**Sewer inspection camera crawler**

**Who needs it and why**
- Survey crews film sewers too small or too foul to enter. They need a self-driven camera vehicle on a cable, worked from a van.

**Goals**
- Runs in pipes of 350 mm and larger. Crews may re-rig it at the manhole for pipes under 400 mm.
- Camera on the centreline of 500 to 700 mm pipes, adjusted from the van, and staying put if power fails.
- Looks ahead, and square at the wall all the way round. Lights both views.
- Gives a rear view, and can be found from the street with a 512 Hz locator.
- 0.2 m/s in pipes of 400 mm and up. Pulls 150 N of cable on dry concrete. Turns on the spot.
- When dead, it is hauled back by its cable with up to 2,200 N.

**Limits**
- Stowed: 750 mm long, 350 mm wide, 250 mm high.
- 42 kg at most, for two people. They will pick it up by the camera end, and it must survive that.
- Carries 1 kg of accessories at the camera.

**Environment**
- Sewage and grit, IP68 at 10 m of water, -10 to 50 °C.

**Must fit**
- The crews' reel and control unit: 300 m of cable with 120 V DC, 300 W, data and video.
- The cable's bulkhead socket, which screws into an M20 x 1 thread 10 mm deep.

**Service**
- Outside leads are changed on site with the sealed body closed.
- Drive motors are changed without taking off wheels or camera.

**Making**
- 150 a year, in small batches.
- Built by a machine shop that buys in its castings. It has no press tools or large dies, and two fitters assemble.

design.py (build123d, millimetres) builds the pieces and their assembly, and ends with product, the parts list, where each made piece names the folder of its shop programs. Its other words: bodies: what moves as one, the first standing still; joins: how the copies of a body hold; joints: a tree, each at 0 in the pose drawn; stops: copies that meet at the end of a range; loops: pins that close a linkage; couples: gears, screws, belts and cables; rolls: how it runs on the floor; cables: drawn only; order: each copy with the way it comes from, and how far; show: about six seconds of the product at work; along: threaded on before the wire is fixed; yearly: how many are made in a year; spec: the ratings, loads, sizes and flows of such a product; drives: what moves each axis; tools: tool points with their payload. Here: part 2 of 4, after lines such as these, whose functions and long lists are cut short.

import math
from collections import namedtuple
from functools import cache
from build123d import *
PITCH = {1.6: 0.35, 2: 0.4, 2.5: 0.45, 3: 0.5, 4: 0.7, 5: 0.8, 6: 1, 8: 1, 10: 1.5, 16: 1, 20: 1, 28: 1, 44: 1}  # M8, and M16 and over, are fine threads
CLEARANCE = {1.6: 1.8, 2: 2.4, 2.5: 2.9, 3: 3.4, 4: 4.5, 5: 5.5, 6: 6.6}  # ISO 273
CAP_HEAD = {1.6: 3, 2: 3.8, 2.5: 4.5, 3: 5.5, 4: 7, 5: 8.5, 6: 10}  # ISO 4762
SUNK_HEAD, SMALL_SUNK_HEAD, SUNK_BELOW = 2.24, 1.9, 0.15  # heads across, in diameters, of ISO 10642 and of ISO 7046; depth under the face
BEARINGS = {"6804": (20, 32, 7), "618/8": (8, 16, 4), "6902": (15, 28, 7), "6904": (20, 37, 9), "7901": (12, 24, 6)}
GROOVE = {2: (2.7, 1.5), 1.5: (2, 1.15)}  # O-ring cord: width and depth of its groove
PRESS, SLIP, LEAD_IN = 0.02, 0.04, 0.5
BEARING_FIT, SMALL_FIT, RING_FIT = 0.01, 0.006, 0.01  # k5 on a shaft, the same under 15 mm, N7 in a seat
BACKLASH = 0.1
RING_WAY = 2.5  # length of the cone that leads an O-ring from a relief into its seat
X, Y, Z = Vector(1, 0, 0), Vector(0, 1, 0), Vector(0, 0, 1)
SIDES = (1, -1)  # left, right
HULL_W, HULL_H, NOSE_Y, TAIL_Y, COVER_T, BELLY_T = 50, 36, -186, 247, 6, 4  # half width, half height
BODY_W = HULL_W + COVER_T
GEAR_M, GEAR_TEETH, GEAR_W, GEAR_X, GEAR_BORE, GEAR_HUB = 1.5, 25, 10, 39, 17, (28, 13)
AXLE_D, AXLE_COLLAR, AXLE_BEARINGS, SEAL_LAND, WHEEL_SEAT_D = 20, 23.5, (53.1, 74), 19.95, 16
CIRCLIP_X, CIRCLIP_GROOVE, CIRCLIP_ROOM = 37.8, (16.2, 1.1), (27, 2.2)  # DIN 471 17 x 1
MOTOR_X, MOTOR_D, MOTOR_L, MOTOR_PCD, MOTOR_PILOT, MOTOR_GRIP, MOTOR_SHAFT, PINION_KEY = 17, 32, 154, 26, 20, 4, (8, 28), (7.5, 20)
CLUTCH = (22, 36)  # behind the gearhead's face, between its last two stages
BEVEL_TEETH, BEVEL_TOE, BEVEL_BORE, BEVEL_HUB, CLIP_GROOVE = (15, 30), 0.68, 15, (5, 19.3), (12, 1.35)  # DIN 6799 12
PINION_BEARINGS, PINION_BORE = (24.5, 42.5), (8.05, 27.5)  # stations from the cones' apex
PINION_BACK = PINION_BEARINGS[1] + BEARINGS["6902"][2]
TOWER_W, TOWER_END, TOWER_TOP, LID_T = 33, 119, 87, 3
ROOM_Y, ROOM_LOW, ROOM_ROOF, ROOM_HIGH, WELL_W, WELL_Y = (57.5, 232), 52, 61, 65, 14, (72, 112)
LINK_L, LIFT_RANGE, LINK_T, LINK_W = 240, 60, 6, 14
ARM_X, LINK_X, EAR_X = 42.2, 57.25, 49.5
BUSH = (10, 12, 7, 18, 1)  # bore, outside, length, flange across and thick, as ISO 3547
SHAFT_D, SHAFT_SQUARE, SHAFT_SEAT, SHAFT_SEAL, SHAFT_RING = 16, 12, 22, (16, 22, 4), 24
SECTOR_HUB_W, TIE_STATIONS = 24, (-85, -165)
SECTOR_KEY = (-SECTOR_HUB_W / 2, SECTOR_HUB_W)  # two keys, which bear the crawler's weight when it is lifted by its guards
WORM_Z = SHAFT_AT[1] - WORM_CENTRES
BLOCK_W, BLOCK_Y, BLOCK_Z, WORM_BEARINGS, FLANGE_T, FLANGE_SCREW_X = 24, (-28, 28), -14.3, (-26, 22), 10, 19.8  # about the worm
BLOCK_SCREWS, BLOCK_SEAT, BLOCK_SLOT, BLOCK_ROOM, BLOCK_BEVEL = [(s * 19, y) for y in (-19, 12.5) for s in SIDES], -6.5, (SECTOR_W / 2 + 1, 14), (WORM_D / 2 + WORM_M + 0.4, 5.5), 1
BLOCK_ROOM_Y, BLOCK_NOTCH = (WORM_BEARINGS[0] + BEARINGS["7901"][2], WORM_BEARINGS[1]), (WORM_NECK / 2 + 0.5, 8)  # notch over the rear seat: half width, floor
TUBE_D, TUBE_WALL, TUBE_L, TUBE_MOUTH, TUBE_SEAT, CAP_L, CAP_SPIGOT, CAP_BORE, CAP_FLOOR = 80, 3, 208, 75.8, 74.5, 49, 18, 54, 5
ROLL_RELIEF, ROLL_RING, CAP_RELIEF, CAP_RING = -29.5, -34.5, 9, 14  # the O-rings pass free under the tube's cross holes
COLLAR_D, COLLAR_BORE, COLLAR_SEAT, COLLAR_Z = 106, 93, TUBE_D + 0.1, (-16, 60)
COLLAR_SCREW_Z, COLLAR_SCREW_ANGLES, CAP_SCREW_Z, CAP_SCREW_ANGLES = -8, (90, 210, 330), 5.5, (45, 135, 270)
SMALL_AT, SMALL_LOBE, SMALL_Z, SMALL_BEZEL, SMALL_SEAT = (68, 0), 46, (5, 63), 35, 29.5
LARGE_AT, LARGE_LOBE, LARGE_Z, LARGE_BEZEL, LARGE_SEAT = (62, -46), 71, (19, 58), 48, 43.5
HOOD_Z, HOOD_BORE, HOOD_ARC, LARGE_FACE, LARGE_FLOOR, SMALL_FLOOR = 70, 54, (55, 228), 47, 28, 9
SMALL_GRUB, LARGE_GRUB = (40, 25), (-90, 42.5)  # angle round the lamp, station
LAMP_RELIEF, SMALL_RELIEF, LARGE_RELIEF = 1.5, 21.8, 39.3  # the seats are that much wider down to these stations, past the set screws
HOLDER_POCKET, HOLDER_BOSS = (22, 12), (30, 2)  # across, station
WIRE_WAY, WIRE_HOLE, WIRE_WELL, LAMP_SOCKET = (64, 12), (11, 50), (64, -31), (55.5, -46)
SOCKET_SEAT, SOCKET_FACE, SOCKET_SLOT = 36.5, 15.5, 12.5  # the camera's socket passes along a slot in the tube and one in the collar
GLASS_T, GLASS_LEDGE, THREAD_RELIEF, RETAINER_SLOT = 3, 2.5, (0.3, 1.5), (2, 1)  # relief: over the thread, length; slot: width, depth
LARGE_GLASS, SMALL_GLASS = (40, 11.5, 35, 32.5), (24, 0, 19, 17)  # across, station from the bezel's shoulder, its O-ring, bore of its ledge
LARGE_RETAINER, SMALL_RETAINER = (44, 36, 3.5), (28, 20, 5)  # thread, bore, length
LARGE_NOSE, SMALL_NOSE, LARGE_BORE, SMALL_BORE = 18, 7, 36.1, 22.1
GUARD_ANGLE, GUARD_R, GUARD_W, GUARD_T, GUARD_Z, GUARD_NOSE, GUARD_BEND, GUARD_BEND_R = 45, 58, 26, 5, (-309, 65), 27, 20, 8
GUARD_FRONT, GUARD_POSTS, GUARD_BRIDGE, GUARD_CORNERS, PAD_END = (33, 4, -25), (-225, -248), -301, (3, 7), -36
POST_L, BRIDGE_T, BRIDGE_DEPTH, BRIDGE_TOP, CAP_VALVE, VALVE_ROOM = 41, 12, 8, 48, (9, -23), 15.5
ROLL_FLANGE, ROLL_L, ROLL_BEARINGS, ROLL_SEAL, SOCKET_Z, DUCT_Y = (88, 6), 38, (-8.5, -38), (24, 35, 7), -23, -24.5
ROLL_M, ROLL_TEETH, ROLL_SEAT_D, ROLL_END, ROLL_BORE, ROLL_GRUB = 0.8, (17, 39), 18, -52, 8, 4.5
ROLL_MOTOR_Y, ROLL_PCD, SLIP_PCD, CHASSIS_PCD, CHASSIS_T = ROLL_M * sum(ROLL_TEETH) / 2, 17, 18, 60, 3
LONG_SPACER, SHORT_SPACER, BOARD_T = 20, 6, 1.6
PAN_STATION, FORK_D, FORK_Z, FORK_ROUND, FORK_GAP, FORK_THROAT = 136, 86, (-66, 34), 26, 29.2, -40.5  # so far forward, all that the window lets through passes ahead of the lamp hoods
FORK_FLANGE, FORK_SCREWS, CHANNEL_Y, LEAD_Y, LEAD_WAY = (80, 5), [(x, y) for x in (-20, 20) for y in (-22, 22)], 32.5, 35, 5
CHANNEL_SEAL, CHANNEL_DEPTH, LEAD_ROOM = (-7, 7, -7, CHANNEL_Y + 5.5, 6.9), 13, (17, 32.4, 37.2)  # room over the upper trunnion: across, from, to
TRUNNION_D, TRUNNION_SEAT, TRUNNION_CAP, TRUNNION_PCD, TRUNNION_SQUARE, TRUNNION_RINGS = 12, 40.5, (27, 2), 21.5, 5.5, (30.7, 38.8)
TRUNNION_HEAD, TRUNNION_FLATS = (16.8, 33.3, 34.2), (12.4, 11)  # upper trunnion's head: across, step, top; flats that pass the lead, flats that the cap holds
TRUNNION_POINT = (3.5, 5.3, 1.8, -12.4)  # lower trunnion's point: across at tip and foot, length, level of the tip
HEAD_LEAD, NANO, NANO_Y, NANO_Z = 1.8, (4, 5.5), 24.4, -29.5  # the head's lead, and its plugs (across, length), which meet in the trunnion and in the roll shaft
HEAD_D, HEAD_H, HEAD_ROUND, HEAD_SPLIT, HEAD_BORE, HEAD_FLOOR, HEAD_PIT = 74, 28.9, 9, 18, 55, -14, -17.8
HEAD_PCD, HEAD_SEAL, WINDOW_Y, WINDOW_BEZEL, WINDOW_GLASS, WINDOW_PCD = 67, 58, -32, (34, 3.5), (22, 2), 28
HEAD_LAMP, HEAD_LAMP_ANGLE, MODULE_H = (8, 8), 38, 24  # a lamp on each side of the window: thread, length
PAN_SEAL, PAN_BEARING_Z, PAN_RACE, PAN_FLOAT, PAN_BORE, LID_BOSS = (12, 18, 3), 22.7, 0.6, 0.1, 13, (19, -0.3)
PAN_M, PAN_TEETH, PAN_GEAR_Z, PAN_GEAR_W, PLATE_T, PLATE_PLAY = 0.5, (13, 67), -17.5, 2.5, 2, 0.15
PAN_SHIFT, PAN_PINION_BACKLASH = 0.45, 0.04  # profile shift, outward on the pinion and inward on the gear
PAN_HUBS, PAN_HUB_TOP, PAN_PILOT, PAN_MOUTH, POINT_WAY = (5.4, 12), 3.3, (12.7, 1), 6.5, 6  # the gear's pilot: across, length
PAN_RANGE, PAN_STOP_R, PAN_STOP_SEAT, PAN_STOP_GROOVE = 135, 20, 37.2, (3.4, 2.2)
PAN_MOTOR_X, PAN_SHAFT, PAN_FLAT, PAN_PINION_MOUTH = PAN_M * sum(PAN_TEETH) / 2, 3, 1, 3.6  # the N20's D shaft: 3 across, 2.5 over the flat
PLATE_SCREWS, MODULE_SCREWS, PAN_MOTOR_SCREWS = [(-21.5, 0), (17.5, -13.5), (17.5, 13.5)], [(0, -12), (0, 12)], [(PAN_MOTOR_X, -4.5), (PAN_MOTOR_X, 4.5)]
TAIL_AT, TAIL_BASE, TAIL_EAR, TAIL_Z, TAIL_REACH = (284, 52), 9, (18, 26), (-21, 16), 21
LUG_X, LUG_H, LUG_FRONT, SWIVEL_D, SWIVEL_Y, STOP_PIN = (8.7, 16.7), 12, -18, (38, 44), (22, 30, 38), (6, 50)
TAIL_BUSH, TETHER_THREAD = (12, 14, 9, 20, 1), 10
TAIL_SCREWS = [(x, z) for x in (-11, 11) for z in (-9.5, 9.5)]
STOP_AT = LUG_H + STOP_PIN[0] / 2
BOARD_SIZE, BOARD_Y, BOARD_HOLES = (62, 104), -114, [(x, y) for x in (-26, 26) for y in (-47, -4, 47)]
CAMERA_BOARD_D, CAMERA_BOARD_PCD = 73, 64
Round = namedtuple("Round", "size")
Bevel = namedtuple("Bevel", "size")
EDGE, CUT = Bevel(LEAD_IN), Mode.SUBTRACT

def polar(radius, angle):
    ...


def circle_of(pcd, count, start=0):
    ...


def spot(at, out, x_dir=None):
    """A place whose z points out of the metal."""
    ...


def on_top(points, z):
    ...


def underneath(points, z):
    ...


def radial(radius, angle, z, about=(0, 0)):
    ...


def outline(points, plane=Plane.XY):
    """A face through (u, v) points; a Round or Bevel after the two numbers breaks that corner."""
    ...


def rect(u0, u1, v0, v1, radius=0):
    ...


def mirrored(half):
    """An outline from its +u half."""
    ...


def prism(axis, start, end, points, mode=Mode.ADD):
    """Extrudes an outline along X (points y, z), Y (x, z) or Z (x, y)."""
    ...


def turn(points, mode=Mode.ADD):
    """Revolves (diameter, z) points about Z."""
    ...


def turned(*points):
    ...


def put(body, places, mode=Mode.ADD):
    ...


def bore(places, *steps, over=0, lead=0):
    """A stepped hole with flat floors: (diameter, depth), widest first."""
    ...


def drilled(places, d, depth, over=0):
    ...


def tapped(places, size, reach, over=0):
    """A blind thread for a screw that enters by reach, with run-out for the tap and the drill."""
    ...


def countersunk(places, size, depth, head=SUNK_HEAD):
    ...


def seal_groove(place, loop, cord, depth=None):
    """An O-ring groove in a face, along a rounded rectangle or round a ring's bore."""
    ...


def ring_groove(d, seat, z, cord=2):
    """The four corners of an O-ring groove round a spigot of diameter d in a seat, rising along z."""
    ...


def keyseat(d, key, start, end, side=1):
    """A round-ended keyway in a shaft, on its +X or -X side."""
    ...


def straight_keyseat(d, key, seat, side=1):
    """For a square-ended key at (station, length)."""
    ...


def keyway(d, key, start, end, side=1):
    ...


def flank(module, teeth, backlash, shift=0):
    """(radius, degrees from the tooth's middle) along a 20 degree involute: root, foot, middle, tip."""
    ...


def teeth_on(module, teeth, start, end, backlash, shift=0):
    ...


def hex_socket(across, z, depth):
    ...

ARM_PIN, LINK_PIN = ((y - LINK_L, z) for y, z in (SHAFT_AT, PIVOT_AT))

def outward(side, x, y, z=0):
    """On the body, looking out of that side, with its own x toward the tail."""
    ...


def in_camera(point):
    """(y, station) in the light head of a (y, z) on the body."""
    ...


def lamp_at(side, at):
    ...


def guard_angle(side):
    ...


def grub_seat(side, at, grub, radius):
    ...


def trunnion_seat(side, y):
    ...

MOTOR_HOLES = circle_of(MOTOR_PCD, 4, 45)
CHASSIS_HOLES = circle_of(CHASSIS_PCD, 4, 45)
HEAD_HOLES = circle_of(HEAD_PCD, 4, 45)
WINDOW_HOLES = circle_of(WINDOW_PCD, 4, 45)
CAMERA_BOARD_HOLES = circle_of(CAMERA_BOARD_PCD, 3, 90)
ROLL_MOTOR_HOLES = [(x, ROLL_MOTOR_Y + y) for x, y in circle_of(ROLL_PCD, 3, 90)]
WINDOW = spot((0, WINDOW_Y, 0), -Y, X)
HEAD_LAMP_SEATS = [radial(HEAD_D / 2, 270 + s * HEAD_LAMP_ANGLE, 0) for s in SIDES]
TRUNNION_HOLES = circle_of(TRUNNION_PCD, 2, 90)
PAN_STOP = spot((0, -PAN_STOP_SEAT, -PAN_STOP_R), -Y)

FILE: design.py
def make_worm_block(blank=False):
    """The worm is laid in from above with its bearings on, its neck through the notch, and is pushed forward into both seats."""
    top, length, (wide, corner) = ROOM_LOW - WORM_Z, BLOCK_Y[1] - BLOCK_Y[0], BLOCK_ROOM
    with BuildPart() as block:
        prism(Z, BLOCK_Z, top, mirrored([(BLOCK_W, BLOCK_Y[0], Round(6)), (BLOCK_W, BLOCK_Y[1])]))
        for s in SIDES:
            prism(Y, *BLOCK_Y, [(s * BLOCK_W, BLOCK_Z), (s * (BLOCK_W - BLOCK_BEVEL), BLOCK_Z), (s * BLOCK_W, BLOCK_Z + BLOCK_BEVEL)], CUT)
        prism(Z, BLOCK_SLOT[1], top, rect(-BLOCK_SLOT[0], BLOCK_SLOT[0], *BLOCK_Y), CUT)
        prism(Z, BLOCK_Z, top, rect(-wide, wide, *BLOCK_ROOM_Y, corner), CUT)
        prism(Z, BLOCK_NOTCH[1], top, rect(-BLOCK_NOTCH[0], BLOCK_NOTCH[0], 0, BLOCK_Y[1]), CUT)
        bore([spot((0, BLOCK_Y[1], 0), Y)], (BEARINGS["7901"][1], BLOCK_Y[1] - WORM_BEARINGS[0] + 0.1), (20, length), lead=0.3)
        bore(underneath(BLOCK_SCREWS, BLOCK_Z), (7.5, BLOCK_SEAT - BLOCK_Z), (CLEARANCE[4], top - BLOCK_Z))
        tapped([spot((s * FLANGE_SCREW_X, BLOCK_Y[1], 0), Y) for s in SIDES], 4, 6)
        if not blank:  # the front seat's lead-in, which runs out through the room's corners
            seat, mouth = BEARINGS["7901"][1], BEARINGS["7901"][1] + 2 * LEAD_IN
            put(turned((0, corner), (mouth, corner), (mouth, 0), (seat, -LEAD_IN), (0, -LEAD_IN)), [spot((0, BLOCK_ROOM_Y[0], 0), Y)], CUT)
    return block.part


def make_motor_flange():
    with BuildPart() as flange:
        prism(Z, 0, FLANGE_T, rect(-BLOCK_W, BLOCK_W, -MOTOR_D / 2, -BLOCK_Z, 2))
        bore([Pos(0, 0, FLANGE_T)], (MOTOR_PILOT + SLIP, 2.2), (17.5, FLANGE_T), lead=0.3)
        bore(underneath(MOTOR_HOLES, 0), (6, FLANGE_T - MOTOR_GRIP), (CLEARANCE[3], FLANGE_T))
        bore(on_top([(s * FLANGE_SCREW_X, 0) for s in SIDES], FLANGE_T), (CLEARANCE[4], FLANGE_T))
    return flange.part


def make_cross_shaft():
    end, d, flat = ARM_X + LINK_T - 0.2, SHAFT_D - SLIP, (SHAFT_SQUARE - SLIP) / 2
    with BuildPart() as shaft:
        turn([(0, -end), (d, -end, EDGE), *[p for z in (-SHAFT_RING, SHAFT_RING) for p in ring_groove(d, SHAFT_D + SLIP, z, 1.5)], (d, end, EDGE), (0, end)])
        for s in SIDES:
            with BuildSketch(Plane.XY.offset(s * ARM_X)) as flats:
                Circle(SHAFT_D)
                Rectangle(2 * flat, 2 * flat, mode=CUT)
            extrude(flats.sketch, s * LINK_T, mode=CUT)
            tapped([spot((0, 0, s * end), Z * s)], 5, 8.6)
            straight_keyseat(SHAFT_D, 5, SECTOR_KEY, s)
    return shaft.part


def make_shaft_bush():  # pressed in with sealant
    inner, outer, seat = SECTOR_HUB_W / 2 + 0.2 - TOWER_W, ARM_X - 0.2 - TOWER_W, SHAFT_SEAT + 2 * PRESS
    with BuildPart() as bush:
        turn([(SHAFT_D + SLIP, inner, EDGE), (seat, inner, EDGE), (seat, 0), (27, 0), (27, outer, EDGE), (SHAFT_SEAL[1], outer, Bevel(0.3)), (SHAFT_SEAL[1], outer - 4.5), (SHAFT_D + SLIP, outer - 4.5)])
    return bush.part


def bar_outline(rear, front, width):
    """A flat link with round bosses of those radii, LINK_L apart along -X."""
    with BuildSketch() as bar:
        Circle(rear)
        with Locations((-LINK_L, 0)):
            Circle(front)
        with Locations((-LINK_L / 2, 0)):
            Rectangle(LINK_L, width)
        fillet([v for v in bar.vertices() if abs(abs(v.Y) - width / 2) < 0.01], 12)
    return bar.sketch


def make_lift_arm():
    with BuildPart() as arm:
        extrude(bar_outline(13.5, 9, 15), LINK_T)
        prism(Z, 0, LINK_T, rect(-SHAFT_SQUARE / 2, SHAFT_SQUARE / 2, -SHAFT_SQUARE / 2, SHAFT_SQUARE / 2), CUT)
        bore([Pos(-LINK_L, 0, LINK_T)], (6, LINK_T))  # M6
    return arm.part


def make_lift_link():
    with BuildPart() as link:
        extrude(bar_outline(10, 10, LINK_W), LINK_T)
        bore(on_top([(0, 0), (-LINK_L, 0)], LINK_T), (BUSH[1], LINK_T), lead=0.3)
    return link.part


# ================================================================ light head and guards
def light_head_casting(stock=0):
    """Collar, lamp lobes, guard pads and ears, with that much stock in the seats."""
    large = turned((0, LARGE_Z[0]), (LARGE_LOBE, LARGE_Z[0], Round(7)), (LARGE_LOBE, HOOD_Z, Round(4.5)), (HOOD_BORE, HOOD_Z, Round(2.5)), (HOOD_BORE, LARGE_FACE), (0, LARGE_FACE))
    small = turned((0, SMALL_Z[0]), (SMALL_LOBE, SMALL_Z[0], Round(5)), (SMALL_LOBE, SMALL_Z[1], Round(3)), (0, SMALL_Z[1]))
    along, across = Vector(*polar(1, guard_angle(1))), Vector(*polar(GUARD_W / 2, guard_angle(1) - 90))
    pad = [tuple(along * r + across * k)[:2] for r, k in ((36, -1), (GUARD_R, -1), (GUARD_R, 1), (36, 1))]
    arm, link = in_camera(ARM_PIN), in_camera(LINK_PIN)
    with BuildPart() as half:
        put(large, [Pos(*LARGE_AT)])
        prism(Z, LARGE_Z[1], HOOD_Z, [LARGE_AT] + [tuple(Vector(*LARGE_AT) + Vector(*polar(60, a)))[:2] for a in (HOOD_ARC[0], 110, 170, HOOD_ARC[1])], CUT)
        put(small, [Pos(*SMALL_AT)])
        prism(Z, PAD_END, COLLAR_Z[1] - 2, pad)
        prism(Z, SMALL_Z[0] + 5, COLLAR_Z[1] - 2, [(44, 30), (48.5, 30), (54, 22.5, Round(8)), (66, 21.5), (66, -22), (44, -22)])
        put(turned((0, SMALL_Z[0] + 0.5), (22, SMALL_Z[0] + 0.5, Round(3)), (22, LARGE_FLOOR), (0, LARGE_FLOOR)), [Pos(*WIRE_WELL)])
        put(turned((0, HOLDER_BOSS[1]), (*HOLDER_BOSS, Round(2)), (HOLDER_BOSS[0], LARGE_FLOOR), (0, LARGE_FLOOR)), [Pos(*LARGE_AT)])
        prism(Z, SMALL_Z[0] + 1, LARGE_FLOOR, rect(WIRE_WAY[0] - 9, WIRE_WAY[0] + 9, WIRE_WELL[1], -10))
        prism(X, EAR_X, BODY_W, [(link[0] - 9, 10), (link[0] - 9, link[1] - 9, Round(9)), (arm[0] - 10, arm[1] - 10, Round(9)), (arm[0] + 10, arm[1] - 10, Round(9.5)), (arm[0] + 10, 10)])
        prism(Z, COLLAR_Z[0], 10, rect(44, EAR_X + 1, link[0] - 7, arm[0] + 10))
    with BuildPart() as casting:
        turn([(0, COLLAR_Z[0]), (COLLAR_D, COLLAR_Z[0], Round(1.5)), (COLLAR_D, COLLAR_Z[1], Round(2)), (0, COLLAR_Z[1])])
        add(half.part)
        mirror(half.part, Plane.YZ)
        seat = COLLAR_SEAT - 2 * stock
        turn([(0, PAD_END), (TUBE_D + 4, PAD_END), (TUBE_D + 4, COLLAR_Z[0]), (seat, COLLAR_Z[0]), (seat, stock), (COLLAR_BORE, stock), (COLLAR_BORE, HOOD_Z), (0, HOOD_Z)], CUT)
        with BuildSketch(Plane.XY.offset(COLLAR_Z[0])):  # way for the camera's socket
            Circle(COLLAR_BORE / 2)
            Rectangle(SOCKET_SLOT, COLLAR_BORE, align=(Align.CENTER, Align.MAX), mode=Mode.INTERSECT)
        extrude(amount=stock - COLLAR_Z[0], mode=CUT)
        for s in SIDES:
            bore([Pos(*lamp_at(s, LARGE_AT), HOOD_Z)], (HOOD_BORE - 0.4, HOOD_Z - LARGE_FACE), (LARGE_SEAT - 2 * stock, HOOD_Z - LARGE_FLOOR - stock), (HOLDER_POCKET[0], HOOD_Z - HOLDER_POCKET[1]))
            bore([Pos(*lamp_at(s, SMALL_AT), SMALL_Z[1])], (SMALL_SEAT - 2 * stock, SMALL_Z[1] - SMALL_FLOOR - stock))
    return casting.part


def wire_plug(side):
    return spot((side * WIRE_WAY[0], SMALL_LOBE / 2, WIRE_WAY[1]), Y, Z)


def lamp_socket(side):
    return spot((*lamp_at(side, LAMP_SOCKET), HOLDER_BOSS[1]), -Z, X)


LAMP_SEATS = (LARGE_AT, LARGE_SEAT, LARGE_FACE, LARGE_RELIEF), (SMALL_AT, SMALL_SEAT, SMALL_Z[1], SMALL_RELIEF)


def make_light_head():
    casting = light_head_casting()
    with BuildPart() as head:
        add(casting)
        countersunk([radial(COLLAR_D / 2, a, COLLAR_SCREW_Z) for a in COLLAR_SCREW_ANGLES], 5, 14)
        for s in SIDES:
            bore([radial(GUARD_R, guard_angle(s), z) for z in GUARD_FRONT], (5, 17))  # M5
            bore([grub_seat(s, SMALL_AT, SMALL_GRUB, SMALL_LOBE / 2), grub_seat(s, LARGE_AT, LARGE_GRUB, LARGE_LOBE / 2)], (5, 15))  # M5
            for at, seat, mouth, relief in LAMP_SEATS:
                wide = seat + LAMP_RELIEF
                put(turned((0, mouth), (wide + 0.6, mouth), (wide, mouth - 0.3), (wide, relief), (seat, relief - RING_WAY), (0, relief - RING_WAY)), [Pos(*lamp_at(s, at))], CUT)
            # the lamps' wires pass from seat to seat behind a plug
            bore([wire_plug(s)], (6, WIRE_HOLE[0]))  # M6
            drilled([wire_plug(s)], 5, WIRE_HOLE[1])
            bore([Pos(*lamp_at(s, WIRE_WELL), LARGE_FLOOR)], (12, LARGE_FLOOR - SMALL_FLOOR))
            bore([lamp_socket(s)], (8, HOLDER_POCKET[1] - HOLDER_BOSS[1]))  # M8 x 1
            bore([spot((s * EAR_X, *in_camera(ARM_PIN)), X * -s)], (BUSH[1], BODY_W - EAR_X))
            tapped([spot((s * BODY_W, *in_camera(LINK_PIN)), X * s)], 6, 6)
    return head.part


def bezel(seat, lamp_bore, glass, size, length, grub, seal, nose, blank):
    """A lamp's sleeve, about its shoulder: O-ring groove, a neck for the set screw, a pilot in the seat's relief. The glass goes in from the front,
    so that the water presses it onto the ledge and its O-ring. The blank has the thread's core."""
    d, pilot, (disc, floor, gasket, window), (across, end, corner) = seat - 0.1, seat + LAMP_RELIEF - 0.1, glass, nose
    top, ledge, relief, mouth, core = floor + GLASS_T, floor - GLASS_LEDGE, size + THREAD_RELIEF[0], size + 0.6, size - PITCH[size] * blank
    with BuildPart() as sleeve:
        turn([(lamp_bore, -length, EDGE), (d, -length, EDGE), *ring_groove(d, seat, seal), (d, grub - 2.6), (d - 2, grub - 2.6), (d - 2, grub + 2.6), (pilot, grub + 2.6, Bevel(0.3)), (pilot, 0),
              (across, 0), (across, end, Round(corner)), (mouth, end), (core, end - (mouth - core) / 2), (core, top), (relief, top), (relief, top - THREAD_RELIEF[1]),
              (disc + 0.5, top - THREAD_RELIEF[1], Bevel(0.3)), (disc + 0.5, floor), (window, floor), (window, ledge), (lamp_bore, ledge)])
        if not blank:
            seal_groove(Pos(0, 0, floor), gasket, 1.5)
    return sleeve.part


LARGE_RING, SMALL_RING = -11.5, -45.5


def make_large_bezel(blank=False):
    return bezel(LARGE_SEAT, LARGE_BORE, LARGE_GLASS, LARGE_RETAINER[0], 16, LARGE_GRUB[1] - LARGE_FACE, LARGE_RING, (LARGE_BEZEL, LARGE_NOSE, 1.5), blank)


def make_small_bezel(blank=False):
    return bezel(SMALL_SEAT, SMALL_BORE, SMALL_GLASS, SMALL_RETAINER[0], 48.5, SMALL_GRUB[1] - SMALL_Z[1], SMALL_RING, (SMALL_BEZEL, SMALL_NOSE, 2), blank)


def retainer(size, window, length):
    """Screws into a bezel and holds the glass on its ledge; the slots take a ring spanner."""
    width, depth = RETAINER_SLOT
    with BuildPart() as screwed_ring:
        turn([(window, 0, Bevel(0.3)), (size, 0, EDGE), (size, length, EDGE), (window, length, Bevel(0.3))])
        prism(Z, length - depth, length, rect(-size, size, -width / 2, width / 2), CUT)
    return screwed_ring.part


def make_large_retainer():
    return retainer(*LARGE_RETAINER)


def make_small_retainer():
    return retainer(*SMALL_RETAINER)


def make_guard():
    """Flat along X from the bend's start, its nose bent down."""
    length, (heel, corner) = GUARD_Z[1] - GUARD_Z[0], map(Round, GUARD_CORNERS)
    root = Pos(0, 0, -GUARD_BEND_R) * Rot(0, GUARD_BEND, 0) * Pos(0, 0, GUARD_BEND_R)
    with BuildPart() as guard:
        prism(Z, 0, GUARD_T, [(-length, -GUARD_W / 2, heel), (0, -GUARD_W / 2), (0, GUARD_W / 2), (-length, GUARD_W / 2, heel)])
        revolve(outline(rect(-GUARD_W / 2, GUARD_W / 2, 0, GUARD_T), Plane.YZ), Axis((0, 0, -GUARD_BEND_R), Y), GUARD_BEND)
        nose = outline([(0, -GUARD_W / 2), (GUARD_NOSE, -GUARD_W / 2, corner), (GUARD_NOSE, GUARD_W / 2, corner), (0, GUARD_W / 2)], Plane(root))
        extrude(nose, GUARD_T, dir=Plane(root).z_dir)
        countersunk(on_top([(z - GUARD_Z[1], 0) for z in (*GUARD_FRONT, *GUARD_POSTS, GUARD_BRIDGE)], GUARD_T), 5, GUARD_T)
    return guard.part


def make_guard_post():
    """Stands on the end cap; about the camera's axis, between its two screws."""
    step = (GUARD_POSTS[0] - GUARD_POSTS[1]) / 2
    with BuildPart() as post:
        prism(Z, TUBE_D / 2 - 4, GUARD_R, rect(-POST_L / 2, POST_L / 2, -GUARD_W / 2, GUARD_W / 2, 3))
        Cylinder(TUBE_D / 2, POST_L, rotation=(0, 90, 0), mode=CUT)
        bore(on_top([(-step, 0), (step, 0)], GUARD_R), (CLEARANCE[5], GUARD_R))
    return post.part


def make_bridge():
    """Joins the guards' tails."""
    along, across = Vector(*polar(1, guard_angle(1))), Vector(*polar(GUARD_W / 2 - 2, guard_angle(1) - 90))
    corner = lambda r, y: ((r - y * along.Y) / along.X, y)
    half = [corner(GUARD_R, BRIDGE_TOP), tuple(along * GUARD_R + across)[:2], (*tuple(along * (GUARD_R - BRIDGE_DEPTH) + across)[:2], Round(2)), (*corner(GUARD_R - BRIDGE_DEPTH, BRIDGE_TOP - BRIDGE_DEPTH), Round(6))]
    with BuildPart() as bridge:
        prism(Z, 0, BRIDGE_T, mirrored(half))
        bore([radial(GUARD_R, guard_angle(s), BRIDGE_T / 2) for s in SIDES], (5, BRIDGE_DEPTH + 1))  # M5
    return bridge.part


# ================================================================ camera
SPIGOT_D, SPIGOT_END = TUBE_MOUTH - 0.1, TUBE_SEAT - 0.1


def make_camera_tube():
    inside = TUBE_D - 2 * TUBE_WALL
    with BuildPart() as tube:
        turn([(TUBE_MOUTH, 0, Bevel(0.3)), (TUBE_D, 0), (TUBE_D, -TUBE_L), (TUBE_MOUTH, -TUBE_L, Bevel(0.3)), (TUBE_MOUTH, CAP_RELIEF - TUBE_L), (TUBE_SEAT, CAP_RELIEF + RING_WAY - TUBE_L),
              (TUBE_SEAT, CAP_SPIGOT + 1 - TUBE_L), (inside, CAP_SPIGOT + 2 - TUBE_L), (inside, -ROLL_L - 2), (TUBE_SEAT, -ROLL_L - 1), (TUBE_SEAT, ROLL_RELIEF - RING_WAY), (TUBE_MOUTH, ROLL_RELIEF)])
        bore([radial(TUBE_D / 2, a, COLLAR_SCREW_Z) for a in COLLAR_SCREW_ANGLES], (CLEARANCE[5], 4))
        prism(Y, -TUBE_D / 2, 0, mirrored([(SOCKET_SLOT / 2, 1), (SOCKET_SLOT / 2, SOCKET_Z - SOCKET_SLOT / 2, Round(SOCKET_SLOT / 2))]), CUT)
        countersunk([radial(TUBE_D / 2, a, CAP_SCREW_Z - TUBE_L) for a in CAP_SCREW_ANGLES], 3, 4)
    return tube.part


CAP_VALVE_SEAT = spot((CAP_VALVE[0], 33, CAP_VALVE[1]), Y, Z)


def make_end_cap():
    with BuildPart() as cap:
        turn([(0, -CAP_L), (TUBE_D, -CAP_L, Bevel(1.5)), (TUBE_D, 0, EDGE), (SPIGOT_D, 0), (SPIGOT_D, CAP_RELIEF, Bevel(0.3)), (SPIGOT_END, CAP_RELIEF),
              *ring_groove(SPIGOT_END, TUBE_SEAT, CAP_RING), (SPIGOT_END, CAP_SPIGOT, EDGE), (CAP_BORE, CAP_SPIGOT, EDGE), (CAP_BORE, CAP_FLOOR - CAP_L, Round(2)), (0, CAP_FLOOR - CAP_L)])
        tapped([radial(SPIGOT_D / 2, a, CAP_SCREW_Z) for a in CAP_SCREW_ANGLES], 3, 5.9)
        tapped([radial(TUBE_D / 2, guard_angle(s), z + TUBE_L) for s in SIDES for z in GUARD_POSTS], 5, 7.2)
        tapped(on_top(CAMERA_BOARD_HOLES, CAP_SPIGOT), 3, 4.4)
        bore([CAP_VALVE_SEAT * Pos(0, 0, 7)], (VALVE_ROOM, 7), (8, 18))  # M8 x 1, with room for a socket spanner
    return cap.part


def make_roll_housing():
    seat, width = BEARINGS["6804"][1] - RING_FIT, BEARINGS["6804"][2]
    front, rear, (flange, thick) = ROLL_BEARINGS[0], ROLL_BEARINGS[1] + width, ROLL_FLANGE
    with BuildPart() as housing:
        turn([(seat, -ROLL_L, EDGE), (SPIGOT_END, -ROLL_L, EDGE), *ring_groove(SPIGOT_END, TUBE_SEAT, ROLL_RING), (SPIGOT_END, ROLL_RELIEF), (SPIGOT_D, ROLL_RELIEF, Bevel(0.3)), (SPIGOT_D, 0),
              (flange, 0), (flange, thick, EDGE), (ROLL_SEAL[1], thick, EDGE), (ROLL_SEAL[1], thick - ROLL_SEAL[2]), (seat, thick - ROLL_SEAL[2], Bevel(0.3)), (seat, front), (27, front), (27, rear), (seat, rear)])
        tapped([radial(SPIGOT_D / 2, a, COLLAR_SCREW_Z) for a in COLLAR_SCREW_ANGLES], 5, 9.9)
        tapped(underneath(CHASSIS_HOLES, -ROLL_L), 3, 7)
        drilled(underneath([(0, DUCT_Y)], -ROLL_L), 12, ROLL_L + SOCKET_Z + 6)
        bore([radial(TUBE_D / 2, 270, SOCKET_Z)], (SOCKET_FACE, TUBE_D / 2 - SOCKET_SEAT), (8, TUBE_D / 2 + DUCT_Y - 3))  # M8 x 1
    return housing.part


FLANGE_Z, ROLL_RIM, ROLL_FLAT, ROLL_FLAT_END = PAN_STATION + FORK_Z[0], FORK_FLANGE[0] - 0.06, ROLL_SEAT_D / 2 - 0.5, -ROLL_L - ROLL_GRUB + 3
ROLL_JOURNAL = 0.2 - ROLL_L, ROLL_BEARINGS[0] + BEARINGS["6804"][2]


def roll_shaft_blank(stock=0):
    """With that much stock on the journal, the seal's land and the flange's rim."""
    journal, land, seat, lead = AXLE_D + BEARING_FIT + 2 * stock, ROLL_SEAL[0] + 2 * stock, ROLL_SEAT_D - SLIP, Bevel(LEAD_IN + stock)
    (start, shoulder), rim, thick = ROLL_JOURNAL, ROLL_RIM + 2 * stock, FORK_FLANGE[1]
    return turned((ROLL_BORE, ROLL_END, Bevel(0.3)), (seat, ROLL_END, EDGE), (seat, start), (journal, start, lead), (journal, shoulder), (land, shoulder, lead), (land, FLANGE_Z),
                  (rim, FLANGE_Z), (rim, FLANGE_Z + thick, lead), (ROLL_BORE, FLANGE_Z + thick, Bevel(0.3)))


def make_roll_shaft():
    with BuildPart() as shaft:
        add(roll_shaft_blank())
        prism(Z, ROLL_END, ROLL_FLAT_END, rect(ROLL_FLAT, ROLL_SEAT_D, -5, 5), CUT)
        countersunk(underneath(FORK_SCREWS, FLANGE_Z), 3, FORK_FLANGE[1])
    return shaft.part


ROLL_GEAR_HUB, ROLL_PINION_HUB, ROLL_PINION_L, ROLL_PINION_BORE, ROLL_PINION_GRUB = (28, 8), (11, 5.5), 12.5, 4, 2.7


def make_roll_gear():
    length, (hub, neck) = -ROLL_END - ROLL_L, ROLL_GEAR_HUB
    with BuildPart() as gear:
        teeth_on(ROLL_M, ROLL_TEETH[1], neck, length, BACKLASH)
        turn([(0, 0), (AXLE_COLLAR, 0), (AXLE_COLLAR, 1), (hub, 1), (hub, neck), (0, neck)])
        bore([spot((0, 0, 0), -Z)], (ROLL_SEAT_D, length), lead=LEAD_IN)
        bore([radial(hub / 2, 90, ROLL_GRUB)], (4, 7))  # M4
    return gear.part


def make_roll_pinion():
    hub, neck = ROLL_PINION_HUB
    with BuildPart() as pinion:
        teeth_on(ROLL_M, ROLL_TEETH[0], neck, ROLL_PINION_L, BACKLASH)
        turn(rect(0, hub, 0, neck))
        bore([spot((0, 0, 0), -Z)], (ROLL_PINION_BORE, ROLL_PINION_L), lead=0.3)
        bore([radial(hub / 2, 0, ROLL_PINION_GRUB)], (3, hub / 2))  # M3
    return pinion.part

def make_roll_chassis():
    with BuildPart() as chassis:
        with BuildSketch():
            Circle(TUBE_SEAT / 2 - 1.5)
            with Locations((0, -TUBE_SEAT / 2)):
                SlotOverall(38, 14, rotation=90, mode=CUT)
            Circle(6.5, mode=CUT)
            with Locations((0, ROLL_MOTOR_Y)):
                Circle(5.1, mode=CUT)
        extrude(amount=CHASSIS_T)
        bore(on_top(CHASSIS_HOLES, CHASSIS_T), (CLEARANCE[3], CHASSIS_T))
        bore(on_top(ROLL_MOTOR_HOLES, CHASSIS_T), (CLEARANCE[2], CHASSIS_T))
        bore(on_top(circle_of(SLIP_PCD, 2), CHASSIS_T), (2, CHASSIS_T))  # M2
    return chassis.part


FORK_SEAT = FORK_Z[0] + FORK_FLANGE[1]
FORK_BACK = spot((0, 0, FORK_SEAT), -Z, -X)
FORK_OUTLINE = (0, FORK_SEAT), (FORK_FLANGE[0], FORK_SEAT), (FORK_FLANGE[0], FORK_Z[0], EDGE), (FORK_D, FORK_Z[0], EDGE), (FORK_D, FORK_Z[1], Round(FORK_ROUND)), (0, FORK_Z[1])


LEAD_WAY_START, LEAD_WAY_END = Vector(0, CHANNEL_Y, FORK_SEAT + CHANNEL_DEPTH), Vector(0, LEAD_Y, 0.8 - LEAD_ROOM[0] / 2)
LEAD_WAY_MOUTH, LEAD_WAY_L = spot(LEAD_WAY_START, LEAD_WAY_START - LEAD_WAY_END), round((LEAD_WAY_END - LEAD_WAY_START).length)


def make_fork():
    room, floor, _ = LEAD_ROOM
    with BuildPart() as fork:
        turn(FORK_OUTLINE)
        prism(X, -FORK_D / 2, FORK_D / 2, [(-FORK_GAP, FORK_THROAT), (FORK_GAP, FORK_THROAT), (FORK_GAP, FORK_Z[1]), (-FORK_GAP, FORK_Z[1])], CUT)
        for s, mouth in zip(SIDES, (floor, TRUNNION_SEAT)):
            bore([trunnion_seat(s, FORK_D / 2)], (TRUNNION_CAP[0] + 0.4, FORK_D / 2 - TRUNNION_SEAT))
            bore([trunnion_seat(s, mouth)], (TRUNNION_D, mouth - FORK_GAP), lead=LEAD_IN)
            tapped([trunnion_seat(s, TRUNNION_SEAT) * Pos(*p) for p in TRUNNION_HOLES], 2, 4.2)
        bore([PAN_STOP * Pos(0, 0, FORK_D / 2 - PAN_STOP_SEAT)], (6, FORK_D / 2 - PAN_STOP_SEAT), (3, FORK_D / 2 - FORK_GAP))  # M3 for the pan stop
        # way for the fork's lead: an open channel, a straight drilling that its plug passes, and an open room over the trunnion
        prism(Z, FORK_SEAT, FORK_SEAT + CHANNEL_DEPTH, rect(-3.5, 3.5, -3.5, CHANNEL_Y + 3, 2.7), CUT)
        drilled([LEAD_WAY_MOUTH], LEAD_WAY, LEAD_WAY_L, over=0.5)
        bore([trunnion_seat(1, TRUNNION_SEAT)], (room, TRUNNION_SEAT - floor), lead=LEAD_IN)
        seal_groove(FORK_BACK, CHANNEL_SEAL, 1.5)
        tapped(underneath(FORK_SCREWS, FORK_SEAT), 3, 5.2)
    return fork.part


TRUNNION_JOURNAL, TRUNNION_LAND, TRUNNION_SHOULDER = BEARINGS["618/8"][0] - BEARING_FIT, TRUNNION_D - SLIP, PAN_BEARING_Z + PAN_FLOAT - TRUNNION_SEAT
CABLE_TRUNNION_L, GEAR_TRUNNION_L = BEARINGS["618/8"][2] + 0.5 - TRUNNION_SHOULDER, TRUNNION_SEAT + TRUNNION_POINT[3]
SQUARE_FOOT, CAP_SLOT = PAN_PILOT[1] - PAN_GEAR_Z - TRUNNION_SEAT, TRUNNION_FLATS[1] + 0.2
ROOM_FLOOR, ROOM_TOP, HEAD_STEP, HEAD_TOP, INNER_RING, OUTER_RING = (y - TRUNNION_SEAT for y in (*LEAD_ROOM[1:], *TRUNNION_HEAD[1:], *TRUNNION_RINGS))


def trunnion_shoulder(stock):
    """From the journal to the seals' land, with that much stock on both; a cone leads the lips on. Stations run from the underside of the cap."""
    return [(TRUNNION_JOURNAL + 2 * stock, TRUNNION_SHOULDER), (10.5, TRUNNION_SHOULDER), (TRUNNION_LAND + 2 * stock, TRUNNION_SHOULDER + 1 + 1.4 * stock)]


def cap_outline():
    cap, thick = TRUNNION_CAP
    return [(cap, 0), (cap, thick, Bevel(0.3)), (0, thick)]


def cable_trunnion_blank(stock=0):
    land, head = TRUNNION_LAND + 2 * stock, TRUNNION_HEAD[0]
    return turned((LEAD_WAY, -CABLE_TRUNNION_L, Bevel(0.3)), (TRUNNION_JOURNAL + 2 * stock, -CABLE_TRUNNION_L, Bevel(0.3 + stock)), *trunnion_shoulder(stock),
                  *ring_groove(land, TRUNNION_D, INNER_RING, 1.5), (land, ROOM_FLOOR), (head, ROOM_FLOOR), (head, HEAD_TOP), (LEAD_WAY, HEAD_TOP, Bevel(1.5)))


def make_cable_trunnion():
    """Bored straight through for the head's lead and its plug."""
    passing, held = (across / 2 for across in TRUNNION_FLATS)
    with BuildPart() as pin:
        add(cable_trunnion_blank())
        for s in SIDES:
            prism(Z, ROOM_FLOOR, HEAD_TOP, rect(s * passing, s * TRUNNION_D, -TRUNNION_D, TRUNNION_D), CUT)
            prism(Z, HEAD_STEP, HEAD_TOP, rect(-TRUNNION_D, TRUNNION_D, s * held, s * TRUNNION_D), CUT)
    return pin.part


def trunnion_cap_blank():
    room, foot = LEAD_ROOM[0], HEAD_STEP + PAN_FLOAT
    return turned((0, foot), (room - SLIP, foot, Bevel(0.3)), *ring_groove(room - SLIP, room, OUTER_RING, 1.5), (room - SLIP, 0), *cap_outline())


def make_trunnion_cap():
    """Seals the lead's room. Its slot arches over the lead, and holds the trunnion down and against turning."""
    with BuildPart() as cap:
        add(trunnion_cap_blank())
        prism(Z, HEAD_STEP, ROOM_TOP, rect(-LEAD_ROOM[0], LEAD_ROOM[0], -CAP_SLOT / 2, CAP_SLOT / 2), CUT)
        countersunk(on_top(TRUNNION_HOLES, TRUNNION_CAP[1]), 2, TRUNNION_CAP[1])
    return cap.part


def gear_trunnion_blank(stock=0):
    """Its point finds the pan gear's hole, and a second cone leads the square's corners in."""
    (tip, foot, length, _), journal = TRUNNION_POINT, TRUNNION_JOURNAL + 2 * stock
    return turned((0, -GEAR_TRUNNION_L), (tip, -GEAR_TRUNNION_L), (foot, length - GEAR_TRUNNION_L), (journal, length + (journal - foot) / 2 - GEAR_TRUNNION_L), *trunnion_shoulder(stock),
                  (TRUNNION_LAND + 2 * stock, 0), *cap_outline())


def make_gear_trunnion():
    flat = (TRUNNION_SQUARE - SLIP) / 2
    with BuildPart() as pin:
        add(gear_trunnion_blank())
        countersunk(on_top(TRUNNION_HOLES, TRUNNION_CAP[1]), 2, TRUNNION_CAP[1])
        with BuildSketch(Plane.XY.offset(-GEAR_TRUNNION_L)) as flats:
            Circle(TRUNNION_D / 2)
            Rectangle(2 * flat, 2 * flat, mode=CUT)
        extrude(flats.sketch, GEAR_TRUNNION_L + SQUARE_FOOT, mode=CUT)
    return pin.part


WINDOW_SEAL, WINDOW_BORE = 18, 17


PAN_SEATS_L, PINION_PIT, PINION_ROOM = HEAD_H - PAN_BEARING_Z + BEARINGS["618/8"][2], HEAD_PIT - PAN_PILOT[1], 13.6


def pan_seats(z):
    """From the head's face inward: the seat of two lip seals, the bearing's seat and its shoulder; z gives the level of a depth."""
    seat, seals = BEARINGS["618/8"][1] - RING_FIT, 2 * PAN_SEAL[2]
    return [(PAN_SEAL[1], z(0), Bevel(0.3)), (PAN_SEAL[1], z(seals)), (seat, z(seals), Bevel(0.2)), (seat, z(PAN_SEATS_L)), (PAN_BORE, z(PAN_SEATS_L))]


def make_head_shell():
    with BuildPart() as shell:
        turn([*pan_seats(lambda depth: depth - HEAD_H), (PAN_BORE, HEAD_FLOOR), (HEAD_BORE, HEAD_FLOOR), (HEAD_BORE, HEAD_SPLIT, Bevel(0.3)), (HEAD_D, HEAD_SPLIT), (HEAD_D, -HEAD_H, Round(HEAD_ROUND))])
        bore([Pos(0, 0, HEAD_FLOOR)], (PAN_M * PAN_TEETH[1] + 3, HEAD_FLOOR - HEAD_PIT))  # room for the pan gears
        bore([Pos(PAN_MOTOR_X, 0, HEAD_FLOOR)], (PINION_ROOM, HEAD_FLOOR - PINION_PIT))
        bore(HEAD_LAMP_SEATS, (HEAD_LAMP[0], (HEAD_D - HEAD_BORE) / 2 + 1))  # M8 x 1
        with BuildSketch(Plane.XY.offset(-HEAD_H)):  # the stop screw ends the pan before the lead is wrung
            SlotArc(Edge.make_three_point_arc(*[polar(PAN_STOP_R, 90 + k * (PAN_RANGE + 0.5)) for k in (-1, 0, 1)]), PAN_STOP_GROOVE[0])
        extrude(amount=PAN_STOP_GROOVE[1], dir=Z, mode=CUT)
        tapped(on_top(HEAD_HOLES, HEAD_SPLIT), 2.5, 4.5)
        tapped(on_top(PLATE_SCREWS, HEAD_FLOOR), 2.5, 4)
        bore([WINDOW * Pos(0, 0, 6)], (WINDOW_BEZEL[0] + 0.4, 6), (WINDOW_SEAL + 3.4, 6 + GROOVE[1.5][1]), (WINDOW_BORE, 14))
        tapped([WINDOW * Pos(*p) for p in WINDOW_HOLES], 2, 2.7)
    return shell.part


LID_ROOM = 1.5


def make_head_lid():
    top, spigot, (boss, foot) = HEAD_H - HEAD_SPLIT, HEAD_BORE - SLIP, LID_BOSS
    with BuildPart() as lid:
        turn([(PAN_BORE, foot), (boss, foot), (boss, LID_ROOM), (spigot - 2.4, LID_ROOM), (spigot - 2.4, -1.5), (spigot, -1.5, Bevel(0.3)), (spigot, 0), (HEAD_D, 0), (HEAD_D, top, Round(HEAD_ROUND)),
              *pan_seats(lambda depth: top - depth)])
        seal_groove(spot((0, 0, 0), -Z), HEAD_SEAL, 1.5)
        bore(on_top(HEAD_HOLES, top), (5, top - 3.5), (CLEARANCE[2.5], top))
    return lid.part


def make_window_bezel():
    (d, thick), glass = WINDOW_BEZEL, WINDOW_GLASS[0] + 0.2
    with BuildPart() as ring:
        turn([(glass, 0, Bevel(0.2)), (d, 0), (d, thick, Bevel(0.3)), (WINDOW_BORE + 2.5, thick), (WINDOW_BORE + 1, thick - 0.8), (WINDOW_BORE + 1, WINDOW_GLASS[1]), (glass, WINDOW_GLASS[1])])
        countersunk(on_top(WINDOW_HOLES, thick), 2, thick)
    return ring.part


def make_camera_plate():
    """Its rim centres it in the shell, and so sets the pan gears' centres."""
    with BuildPart() as plate:
        with BuildSketch():
            Circle((HEAD_BORE - PLATE_PLAY) / 2)
            with Locations((PAN_MOTOR_X, 0)):
                Circle(2.1, mode=CUT)
            Circle(POINT_WAY / 2, mode=CUT)
        extrude(amount=PLATE_T)
        bore(on_top(PLATE_SCREWS, PLATE_T), (CLEARANCE[2.5], PLATE_T))
        countersunk(underneath(MODULE_SCREWS + PAN_MOTOR_SCREWS, 0), 1.6, PLATE_T, SMALL_SUNK_HEAD)
    return plate.part


def make_pan_gear():
    """Its pilot centres it in the shell until the trunnion is in; then it is shut in between that one's shoulder and the camera plate."""
    (pilot, length), half = PAN_PILOT, TRUNNION_SQUARE / 2
    with BuildPart() as gear:
        teeth_on(PAN_M, PAN_TEETH[1], 0, PAN_GEAR_W, BACKLASH, -PAN_SHIFT)
        turn(rect(0, PAN_HUBS[1], PAN_GEAR_W, PAN_HUB_TOP))
        turn([(0, -length), (pilot, -length, Bevel(0.3)), (pilot, 0), (0, 0)])
        prism(Z, -length, PAN_HUB_TOP, rect(-half, half, -half, half), CUT)
        turn([(0, -length), (PAN_MOUTH, -length), (0, PAN_MOUTH / 2 - length)], CUT)
    return gear.part


PAN_BORE_FLAT = PAN_FLAT + SLIP / 2


def make_pan_pinion():
    """The flat of its D bore takes the torque."""
    with BuildPart() as pinion:
        teeth_on(PAN_M, PAN_TEETH[0], -PAN_PILOT[1], PAN_GEAR_W, PAN_PINION_BACKLASH, PAN_SHIFT)
        turn(rect(0, PAN_HUBS[0], PAN_GEAR_W, PAN_HUB_TOP))
        with BuildSketch(Plane.XY.offset(-PAN_PILOT[1])):
            Circle(PAN_SHAFT / 2)
            with Locations((PAN_BORE_FLAT + PAN_SHAFT / 2, 0)):
                Rectangle(PAN_SHAFT, PAN_SHAFT, mode=CUT)
        extrude(amount=PAN_HUB_TOP + PAN_PILOT[1], mode=CUT)
        turn([(0, PAN_HUB_TOP), (PAN_PINION_MOUTH, PAN_HUB_TOP), (0, PAN_HUB_TOP - PAN_PINION_MOUTH / 2)], CUT)
    return pinion.part


# ================================================================ tail
TAIL_FACE = TAIL_Y - TAIL_AT[0]


def make_tail_fork():
    inner, outer = TAIL_EAR
    with BuildPart() as fork:
        prism(X, -outer, outer, [(TAIL_FACE, TAIL_Z[0]), (TAIL_REACH, TAIL_Z[0], Round(5)), (TAIL_REACH, TAIL_Z[1], Round(16)), (TAIL_FACE, TAIL_Z[1])])
        prism(Z, *TAIL_Z, [(-inner, TAIL_FACE + TAIL_BASE), (inner, TAIL_FACE + TAIL_BASE), (inner, TAIL_REACH), (-inner, TAIL_REACH)], CUT)
        countersunk([spot((x, TAIL_FACE + TAIL_BASE, z), Y) for x, z in TAIL_SCREWS], 5, TAIL_BASE)
        bore([outward(1, outer, 0)], (TAIL_BUSH[1], 2 * outer))
        bore([outward(1, outer, STOP_AT, -STOP_AT)], (STOP_PIN[0] - PRESS, 2 * outer), lead=0.3)
    return fork.part


SWIVEL_OUTLINE = (0, LUG_FRONT), (SWIVEL_D[0], LUG_FRONT), (SWIVEL_D[0], SWIVEL_Y[1]), (SWIVEL_D[1], SWIVEL_Y[1], Bevel(1.5)), (SWIVEL_D[1], SWIVEL_Y[2], Bevel(1)), (0, SWIVEL_Y[2])


def make_tail_swivel():
    """Along Z from its pins. The lugs' lower edges meet the stop pin both level and upright."""
    neck, _, end = SWIVEL_Y
    with BuildPart() as swivel:
        turn(SWIVEL_OUTLINE)
        with BuildSketch(Plane.XY.offset(LUG_FRONT)):
            Circle(SWIVEL_D[1] / 2)
            with Locations(*[(s * sum(LUG_X) / 2, 0) for s in SIDES]):
                Rectangle(LUG_X[1] - LUG_X[0], 2 * LUG_H, mode=CUT)
        extrude(amount=neck - LUG_FRONT, mode=CUT)
        bore([Pos(0, 0, end)], (20, TETHER_THREAD + 1.7), (19, TETHER_THREAD + 3.4), (12, end - neck))  # M20 x 1
        bore([spot((s * LUG_X[1], 0, 0), X * s) for s in SIDES], (10, LUG_X[1] - LUG_X[0]))  # M10
    return swivel.part


# ================================================================ circuit boards
def make_drive_board():
    with BuildPart() as board:
        prism(Z, 0, BOARD_T, rect(-BOARD_SIZE[0] / 2, BOARD_SIZE[0] / 2, -BOARD_SIZE[1] / 2, BOARD_SIZE[1] / 2, 2))
        bore(on_top(BOARD_HOLES, BOARD_T), (3.2, BOARD_T))
    return board.part


def make_camera_board():
    with BuildPart() as board:
        turn(rect(0, CAMERA_BOARD_D, 0, BOARD_T))
        bore(on_top(CAMERA_BOARD_HOLES, BOARD_T), (3.2, BOARD_T))
    return board.part


# ================================================================ bought parts
@cache
def cap_screw(size, length):
    with BuildPart() as screw:
        turn([(0, -length), (size, -length, Bevel(0.12 * size)), (size, 0), (CAP_HEAD[size], 0), (CAP_HEAD[size], size, Bevel(0.1 * size)), (0, size)])
        hex_socket(0.8 * size, size, 0.55 * size)
    return screw.part


@cache
def sunk_screw(size, length, head=SUNK_HEAD):
    with BuildPart() as screw:
        turn([(0, -length), (size, -length, Bevel(0.1 * size)), (size, (1 - head) * size / 2), (head * size, 0), (0, 0)])
        hex_socket(0.62 * size, 0, 0.44 * size)
    return screw.part


@cache
def set_screw(size, length):
    with BuildPart() as screw:
        turn([(0, -length), (size, -length, Bevel(0.12 * size)), (size, 0), (0, 0)])
        hex_socket(size / 2, 0, 0.39 * size)
    return screw.part


@cache
def shoulder_screw(d, length, size, thread, head):
    """With a low head; about the foot of its shoulder."""
    with BuildPart() as screw:
        turn([(0, -thread), (size, -thread, EDGE), (size, 0), (d - SLIP, 0), (d - SLIP, length), (head[0], length), (head[0], length + head[1], EDGE), (0, length + head[1])])
        hex_socket(d / 2, length + head[1], head[1] - 0.5)
    return screw.part


def ring(inside, outside, length):
    return turned(*rect(inside, outside, 0, length))


def dowel(d, length):
    return turned((0, 0), (d, 0, Bevel(d / 10)), (d, length, Bevel(d / 10)), (0, length))


def bearing_ring(name, outer, race=0):
    """With a race of that depth, the row of balls is drawn as a rib of the outer ring that runs in the inner one."""
    inside, outside, width = BEARINGS[name]
    split, edge = inside + 0.32 * (outside - inside) + 0.4 * outer, Bevel(0.3)
    half = width / 4 - 0.04 * outer
    row = [(split, width / 2 - half), (split - 2 * race, width / 2 - half), (split - 2 * race, width / 2 + half), (split, width / 2 + half)] if race else []
    if outer:
        return turned((split, 0), (outside, 0, edge), (outside, width, edge), (split, width), *row[::-1])
    return turned((inside, 0, edge), (split, 0), *row, (split, width), (inside, width, edge))


def lip_seal(shaft, seat, width):
    return turned((shaft + 1, 0), (seat, 0, Bevel(0.3)), (seat, width, Bevel(0.3)), (seat - 2.4, width), (seat - 2.4, 1.2), (shaft + 2, 1.2), (shaft + 2, width - 0.6), (shaft + 0.6, width - 0.6), (shaft - 0.2, width - 1.4))


def flanged_bush(inside, outside, length, flange, thick):
    return turned((inside + SLIP, 0), (flange, 0), (flange, thick), (outside + 2 * PRESS, thick), (outside + 2 * PRESS, length, Bevel(0.3)), (inside + SLIP, length))


@cache
def o_ring(loop, cord):
    with BuildPart() as seal:
        if isinstance(loop, tuple):
            with BuildSketch(Plane.XZ.offset(-(loop[2] + loop[3]) / 2)):
                with Locations((loop[1], 0)):
                    Circle(cord / 2)
            sweep(path=outline(rect(*loop)).wire())
        else:
            Torus((loop + cord) / 2, cord / 2)
    return seal.part


@cache
def key(size, length, form="A"):
    """DIN 6885, standing on x = 0 and running along Z; form A has round ends, form B square ones."""
    with BuildPart() as part:
        prism(X, 0, size, rect(-size / 2, size / 2, 0, length, size / 2 * (form == "A")))
    return part.part


def e_clip():
    with BuildPart() as clip:
        turn(rect(CLIP_GROOVE[0], 23, 0, 1.3))
        prism(Z, 0, 1.3, rect(0, 12, -5.2, 5.2), CUT)
    return clip.part


def circlip():
    """DIN 471 17 x 1, as it sits in its groove."""
    with BuildPart() as clip:
        turn(rect(CIRCLIP_GROOVE[0], 20.8, 0, 1))
        prism(Z, 0, 1, rect(-11.4, -8.2, -4, 4, 1.4))
        prism(Z, 0, 1, rect(-12, -6, -0.8, 0.8), CUT)
        bore(on_top([(-9.8, -2.4), (-9.8, 2.4)], 1), (1.7, 1))
    return clip.part


def cable_tie():
    """Round a link and the leads on its inner face."""
    band = 0.3
    with BuildPart() as tie:
        prism(X, -2.3, 2.3, mirrored([(2.3, -2.5 - band), (LINK_W / 2 + band, -0.2), (LINK_W / 2 + band, LINK_T + band)]))
        prism(X, -2.3, 2.3, mirrored([(2.2, -2.5), (LINK_W / 2, 0), (LINK_W / 2, LINK_T)]), CUT)
        prism(X, -3, 3, rect(-2.3, 2.3, -5.5, -2.5 - band))
    return tie.part


def bevel_gear(teeth, mate, body):
    """A straight bevel gear about its cone's apex; body closes the outline from the heel round to the toe."""
    angle, radius, height = math.atan2(teeth, mate), GEAR_M * teeth / 2, GEAR_M * mate / 2
    down = Vector(math.cos(angle), 0, -math.sin(angle))
    tip, heel = (Vector(radius, 0, height) + down * k * GEAR_M for k in (1, -2))
    virtual = teeth / math.cos(angle)
    centre, side = Vector(radius, 0, height) - down * (GEAR_M * virtual / 2), flank(GEAR_M, virtual, 1.5 * BACKLASH)
    side = [(r, 180 / virtual - a) for r, a in side] + [(side[3][0] + 0.5, 180 / virtual - side[3][1] + 0.6)]
    gap = [centre + down * u + Y * v for u, v in [polar(r, a) for r, a in side] + [polar(r, -a) for r, a in reversed(side)]]
    cutter = Solid.make_loft([Wire.make_polygon([p * k for p in gap]) for k in (BEVEL_TOE - 0.06, 1.06)], ruled=True)
    with BuildPart() as gear:
        turn([(2 * p.X, p.Z) for p in (heel * BEVEL_TOE, tip * BEVEL_TOE, tip, heel)] + body(heel.Z, heel.Z * BEVEL_TOE))
        with PolarLocations(0, teeth, start_angle=180 / teeth):
            add(cutter, mode=CUT)
    return gear.part


def make_bevel_wheel():
    front, back = BEVEL_HUB
    blank = bevel_gear(*BEVEL_TEETH[::-1], lambda heel, toe: [(26, heel), (26, back), (BEVEL_BORE, back, Bevel(0.2)), (BEVEL_BORE, front), (24, front), (24, toe)])
    with BuildPart() as wheel:
        add(blank)
        keyway(BEVEL_BORE, 5, front, back)
    return wheel.part


def make_bevel_pinion():
    """Its ground shank runs in the motor bracket's bearings and is hollow for the gearhead's shaft, which brings torque only."""
    shoulder, shank, (d, floor) = PINION_BEARINGS[0], BEARINGS["6902"][0] + BEARING_FIT, PINION_BORE
    blank = bevel_gear(*BEVEL_TEETH, lambda heel, toe: [(17, heel + 0.1), (17, shoulder), (shank, shoulder), (shank, PINION_BACK, EDGE), (d, PINION_BACK, EDGE), (d, floor), (0, floor), (0, toe)])
    with BuildPart() as pinion:
        add(blank)
        keyway(MOTOR_SHAFT[0], 3, floor, PINION_BACK)
    return pinion.part


def gearmotor(d, length, pilot, shaft, holes, size):
    """The case: its face on z = 0, the shaft toward +Z, a waist behind the gearhead."""
    waist = -0.35 * length
    with BuildPart() as case:
        turn([(0, -length), (d - 2, -length, EDGE), (d - 2, 10 - length), (d, 10 - length), (d, waist - 1), (d - 1, waist - 1), (d - 1, waist), (d, waist), (d, 0), (pilot, 0), (pilot, 2, Bevel(0.3)), (shaft + 0.1, 2),
              (shaft + 0.1, -6), (shaft + 2.1, -6), (shaft + 2.1, -8), (0, -8)])
        bore(on_top(holes, 0), (size, 2 * size))
    return case.part


def make_drive_motor():
    """With a seam on each side of the clutch."""
    case = gearmotor(MOTOR_D, MOTOR_L, MOTOR_PILOT, MOTOR_SHAFT[0], MOTOR_HOLES, 3)
    with BuildPart() as motor:
        add(case)
        for station in CLUTCH:
            turn(rect(MOTOR_D - 1, MOTOR_D, -station - 0.5, 0.5 - station), CUT)
    return motor.part


def motor_shaft(d, length, flats):
    """The output, with one flat, or two that form a tang: (distance from the axis, length, sides)."""
    with BuildPart() as shaft:
        turn([(0, -7.9), (d, -7.9), (d, length, Bevel(0.2)), (0, length)])
        for s in flats[2]:
            prism(Z, length - flats[1], length, rect(s * flats[0], s * d, -d, d), CUT)
    return shaft.part


def make_drive_output():
    d, length = MOTOR_SHAFT
    blank = motor_shaft(d - 0.02, length, (0, 0, ()))
    with BuildPart() as shaft:
        add(blank)
        turn(rect(0, d + 2, -7.9, -6.1))  # the shoulder that holds it in the gearhead
        keyseat(d, 3, PINION_KEY[0], sum(PINION_KEY))
    return shaft.part


def make_pan_motor():
    with BuildPart() as motor:
        prism(Z, -12, 0, rect(-5, 5, -6, 6, 0.5))
        prism(Z, -30, -12, rect(-5, 5, -6, 6, 3))
        turn(rect(0, 4, 0, 0.7))
        bore([Pos(0, 0, 0.7)], (3.1, 8.7))
        bore(on_top([(0, y) for _, y in PAN_MOTOR_SCREWS], 0), (1.6, 3))
    return motor.part


def make_zoom_module():
    with BuildPart() as module:
        prism(Z, 0, MODULE_H, rect(-14, 14, -16, 22, 1))
        put(turned((0, -16.1), (22, -16.1), (22, -23), (16, -23), (13, -21.5), (0, -22.5)), [spot((0, 0, MODULE_H / 2), Y)])
        prism(Y, -17, -15, rect(-11.5, 11.5, 0.5, MODULE_H - 0.5, 3))
        bore(underneath(MODULE_SCREWS, 0), (1.6, 3))
    return module.part


def make_head_lamp():
    """Its face lies on z = 0, with the lens and two holes for a pin spanner."""
    d, length = HEAD_LAMP
    with BuildPart() as barrel:
        turn([(0, -length), (d, -length, EDGE), (d, 0, Bevel(0.3)), (4.4, 0), (3.6, -0.8), (0, -0.2)])
        bore(on_top(circle_of(6, 2), 0), (0.8, 1.5))
    return barrel.part


def nano_half(side):
    """Plug or socket, about the face where they meet."""
    d, length = NANO
    return turned((0, 0), (d, 0, Bevel(0.2)), (d, side * (length - 1)), (d - 1.5, side * length), (0, side * length))


def make_slip_ring():
    with BuildPart() as stator:
        turn([(0, -19), (12.5, -19), (12.5, 0), (24, 0), (24, 2), (ROLL_BORE + 0.06, 2), (ROLL_BORE + 0.06, -8), (0, -8)])
        bore(on_top(circle_of(SLIP_PCD, 2), 2), (CLEARANCE[2], 2))
    return stator.part
